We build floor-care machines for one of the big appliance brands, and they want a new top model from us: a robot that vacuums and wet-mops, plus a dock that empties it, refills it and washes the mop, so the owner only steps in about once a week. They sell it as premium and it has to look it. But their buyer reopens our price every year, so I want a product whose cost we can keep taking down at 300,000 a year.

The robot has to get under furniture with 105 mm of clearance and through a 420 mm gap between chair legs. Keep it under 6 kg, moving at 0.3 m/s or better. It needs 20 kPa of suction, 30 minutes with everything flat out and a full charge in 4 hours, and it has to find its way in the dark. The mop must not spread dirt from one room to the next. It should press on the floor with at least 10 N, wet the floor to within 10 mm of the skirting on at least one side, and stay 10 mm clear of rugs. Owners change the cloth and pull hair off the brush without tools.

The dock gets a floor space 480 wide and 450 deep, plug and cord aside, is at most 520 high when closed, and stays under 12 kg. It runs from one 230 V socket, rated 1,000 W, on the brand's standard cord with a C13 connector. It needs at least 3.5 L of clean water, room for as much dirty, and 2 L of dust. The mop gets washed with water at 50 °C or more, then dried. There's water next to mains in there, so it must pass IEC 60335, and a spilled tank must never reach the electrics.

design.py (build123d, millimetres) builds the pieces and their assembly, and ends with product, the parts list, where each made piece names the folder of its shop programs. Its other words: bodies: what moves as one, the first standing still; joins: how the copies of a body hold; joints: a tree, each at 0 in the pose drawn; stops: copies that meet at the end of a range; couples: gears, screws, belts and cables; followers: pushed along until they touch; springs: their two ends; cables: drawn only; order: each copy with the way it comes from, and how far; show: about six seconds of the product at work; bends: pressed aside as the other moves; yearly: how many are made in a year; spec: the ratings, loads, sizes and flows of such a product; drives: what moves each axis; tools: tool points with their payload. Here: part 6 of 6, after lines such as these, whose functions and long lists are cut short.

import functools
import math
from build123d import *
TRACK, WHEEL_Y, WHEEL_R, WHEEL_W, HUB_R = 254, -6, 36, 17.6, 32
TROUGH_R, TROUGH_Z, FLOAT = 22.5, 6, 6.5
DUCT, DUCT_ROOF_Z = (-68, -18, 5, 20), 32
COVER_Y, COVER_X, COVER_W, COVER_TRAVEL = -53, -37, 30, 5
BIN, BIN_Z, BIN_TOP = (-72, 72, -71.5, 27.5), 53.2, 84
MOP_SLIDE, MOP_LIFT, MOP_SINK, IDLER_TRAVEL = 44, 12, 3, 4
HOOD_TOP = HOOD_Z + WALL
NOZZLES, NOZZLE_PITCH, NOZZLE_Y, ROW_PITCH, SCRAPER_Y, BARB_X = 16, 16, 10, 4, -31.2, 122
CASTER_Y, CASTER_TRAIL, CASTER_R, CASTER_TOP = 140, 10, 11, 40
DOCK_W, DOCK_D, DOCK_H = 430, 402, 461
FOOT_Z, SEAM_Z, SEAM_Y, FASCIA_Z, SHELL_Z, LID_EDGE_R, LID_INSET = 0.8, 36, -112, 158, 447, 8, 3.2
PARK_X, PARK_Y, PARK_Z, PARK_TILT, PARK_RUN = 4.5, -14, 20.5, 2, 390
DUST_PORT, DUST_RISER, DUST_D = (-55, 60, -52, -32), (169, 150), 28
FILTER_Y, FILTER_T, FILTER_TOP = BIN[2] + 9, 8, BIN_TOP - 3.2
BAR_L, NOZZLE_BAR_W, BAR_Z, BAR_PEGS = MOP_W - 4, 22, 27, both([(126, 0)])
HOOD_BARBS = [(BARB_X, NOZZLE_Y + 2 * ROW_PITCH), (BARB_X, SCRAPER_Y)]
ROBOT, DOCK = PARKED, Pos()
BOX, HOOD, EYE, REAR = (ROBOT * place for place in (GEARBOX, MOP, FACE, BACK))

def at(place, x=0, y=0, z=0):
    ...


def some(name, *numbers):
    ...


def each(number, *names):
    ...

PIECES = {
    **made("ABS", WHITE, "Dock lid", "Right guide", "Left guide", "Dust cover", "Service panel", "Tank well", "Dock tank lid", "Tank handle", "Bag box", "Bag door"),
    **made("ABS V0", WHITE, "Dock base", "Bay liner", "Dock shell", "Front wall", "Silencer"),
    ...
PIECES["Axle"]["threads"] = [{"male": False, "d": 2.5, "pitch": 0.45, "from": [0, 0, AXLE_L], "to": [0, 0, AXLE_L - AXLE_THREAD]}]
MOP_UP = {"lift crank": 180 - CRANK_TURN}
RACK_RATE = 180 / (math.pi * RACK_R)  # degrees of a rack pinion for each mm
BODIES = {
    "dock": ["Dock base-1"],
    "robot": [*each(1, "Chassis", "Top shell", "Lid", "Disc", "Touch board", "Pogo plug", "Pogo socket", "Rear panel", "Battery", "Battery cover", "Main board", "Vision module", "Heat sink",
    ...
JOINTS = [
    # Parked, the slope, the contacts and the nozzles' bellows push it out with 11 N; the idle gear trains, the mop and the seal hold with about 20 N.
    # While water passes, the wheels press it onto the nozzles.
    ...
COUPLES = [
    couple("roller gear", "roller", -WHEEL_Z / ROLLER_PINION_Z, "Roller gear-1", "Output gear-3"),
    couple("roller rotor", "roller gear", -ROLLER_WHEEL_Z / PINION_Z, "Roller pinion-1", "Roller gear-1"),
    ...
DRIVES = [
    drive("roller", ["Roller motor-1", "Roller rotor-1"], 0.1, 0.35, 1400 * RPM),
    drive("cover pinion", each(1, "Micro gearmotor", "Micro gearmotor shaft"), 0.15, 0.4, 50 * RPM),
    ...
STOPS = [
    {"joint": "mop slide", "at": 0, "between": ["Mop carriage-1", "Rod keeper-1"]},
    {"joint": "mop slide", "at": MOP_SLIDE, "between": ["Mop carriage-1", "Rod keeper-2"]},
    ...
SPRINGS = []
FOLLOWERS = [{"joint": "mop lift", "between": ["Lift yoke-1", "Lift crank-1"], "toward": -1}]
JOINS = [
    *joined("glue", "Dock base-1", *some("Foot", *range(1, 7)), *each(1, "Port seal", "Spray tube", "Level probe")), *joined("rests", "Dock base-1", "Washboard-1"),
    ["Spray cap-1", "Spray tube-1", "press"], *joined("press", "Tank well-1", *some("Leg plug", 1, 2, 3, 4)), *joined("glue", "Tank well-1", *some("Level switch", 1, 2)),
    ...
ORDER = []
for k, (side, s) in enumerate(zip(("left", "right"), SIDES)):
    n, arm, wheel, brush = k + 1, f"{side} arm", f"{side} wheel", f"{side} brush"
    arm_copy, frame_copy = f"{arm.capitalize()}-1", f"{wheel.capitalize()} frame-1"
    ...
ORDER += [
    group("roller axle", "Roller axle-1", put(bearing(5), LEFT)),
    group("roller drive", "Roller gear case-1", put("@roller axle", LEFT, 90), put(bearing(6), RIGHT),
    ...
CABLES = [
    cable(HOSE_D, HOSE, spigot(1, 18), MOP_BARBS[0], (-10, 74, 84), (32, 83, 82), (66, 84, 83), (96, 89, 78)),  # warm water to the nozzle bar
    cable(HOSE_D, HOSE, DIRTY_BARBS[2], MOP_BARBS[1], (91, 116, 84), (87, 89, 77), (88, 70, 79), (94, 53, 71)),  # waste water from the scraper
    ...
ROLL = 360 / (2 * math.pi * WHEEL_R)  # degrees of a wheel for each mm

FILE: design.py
product = {
    "name": "Robot vacuum with track mop and service dock",
    "yearly": 300000,
    "pieces": PIECES,
    "bodies": BODIES,
    "joins": JOINS,
    "joints": JOINTS,
    "stops": STOPS,
    "couples": COUPLES,
    "followers": FOLLOWERS,
    "drives": DRIVES,
    "tools": [{"on": "Mop frame-1", "at": at(HOOD), "payload_kg": 0.1}, {"on": "Bin-1", "at": at(ROBOT, z=BIN_Z), "payload_kg": 0.4}],
    "springs": SPRINGS,
    "bends": [*(["Port seal-1", copy] for copy in each(1, "Caster wheel", "Roller guard", "Roller vanes")), ["Guard lip-1", "Port seal-1"], ["Roller vanes-1", "Dock base-1"],
              *([tuft, "Carpet cover-1"] for tuft in some("Bristles", 1, 2, 3, 4)), ["Duct boot-1", "Roller housing-1"], ["Mop cloth-1", "Washboard-1"]],
    "cables": CABLES,
    "order": ORDER,
    "show": [
        {"move": {**MOP_UP, "lidar": 360}, "seconds": 0.7},
        {"move": {"robot": PARK_RUN, "left wheel": PARK_RUN * ROLL, "right wheel": PARK_RUN * ROLL, "caster wheel": PARK_RUN * ROLL * WHEEL_R / CASTER_R, "lidar": 1440}, "seconds": 2},
        {"move": {"lift crank": 0, "mop slide": MOP_SLIDE, "cover pinion": COVER_TRAVEL * RACK_RATE, "left brush": -720, "right brush": 720, "roller": 1440,
                  "mop belt": -540, "fan": 2160, "lidar": 2520, "dock lid": 70}, "seconds": 2, "steady": True},
        {"move": {"mop slide": 0, "cover pinion": 0, "left brush": -1080, "right brush": 1080, "roller": 2160, "mop belt": -900, "lidar": 3240, "dock lid": 0}, "seconds": 1.3, "steady": True}],
    "spec": {"size": [DOCK_W, DOCK_D, DOCK_H], "grams": 5000 + 10800, "volts": 230, "watts": 1000,
             "hot": {"Water heater-1": 80, "Dryer-1": 60, "Mop heater-1": 50},
             "flows": [{"of": "air", "bar": 0.2, "in": at(ROBOT, sum(DUCT[:2]) / 2, sum(DUCT[2:]) / 2, TROUGH_Z + 4), "out": at(ROBOT, 0, FILTER_Y + 2 * FILTER_T, BIN_TOP - 15), "bore": 12},
                       {"of": "air", "bar": 0.2, "in": [DUST_PORT[0] + 15, sum(DUST_PORT[2:]) / 2, 10], "out": [*DUST_RISER, SEAM_Z + 15], "bore": 10},
                       {"of": "water", "bar": 0.3, "in": at(HOOD, *HOOD_BARBS[0], HOOD_TOP + 5), "out": at(HOOD, NOZZLE_PITCH / 2, NOZZLE_Y - 2 * ROW_PITCH, BAR_Z + 0.7), "bore": 1}]},
}
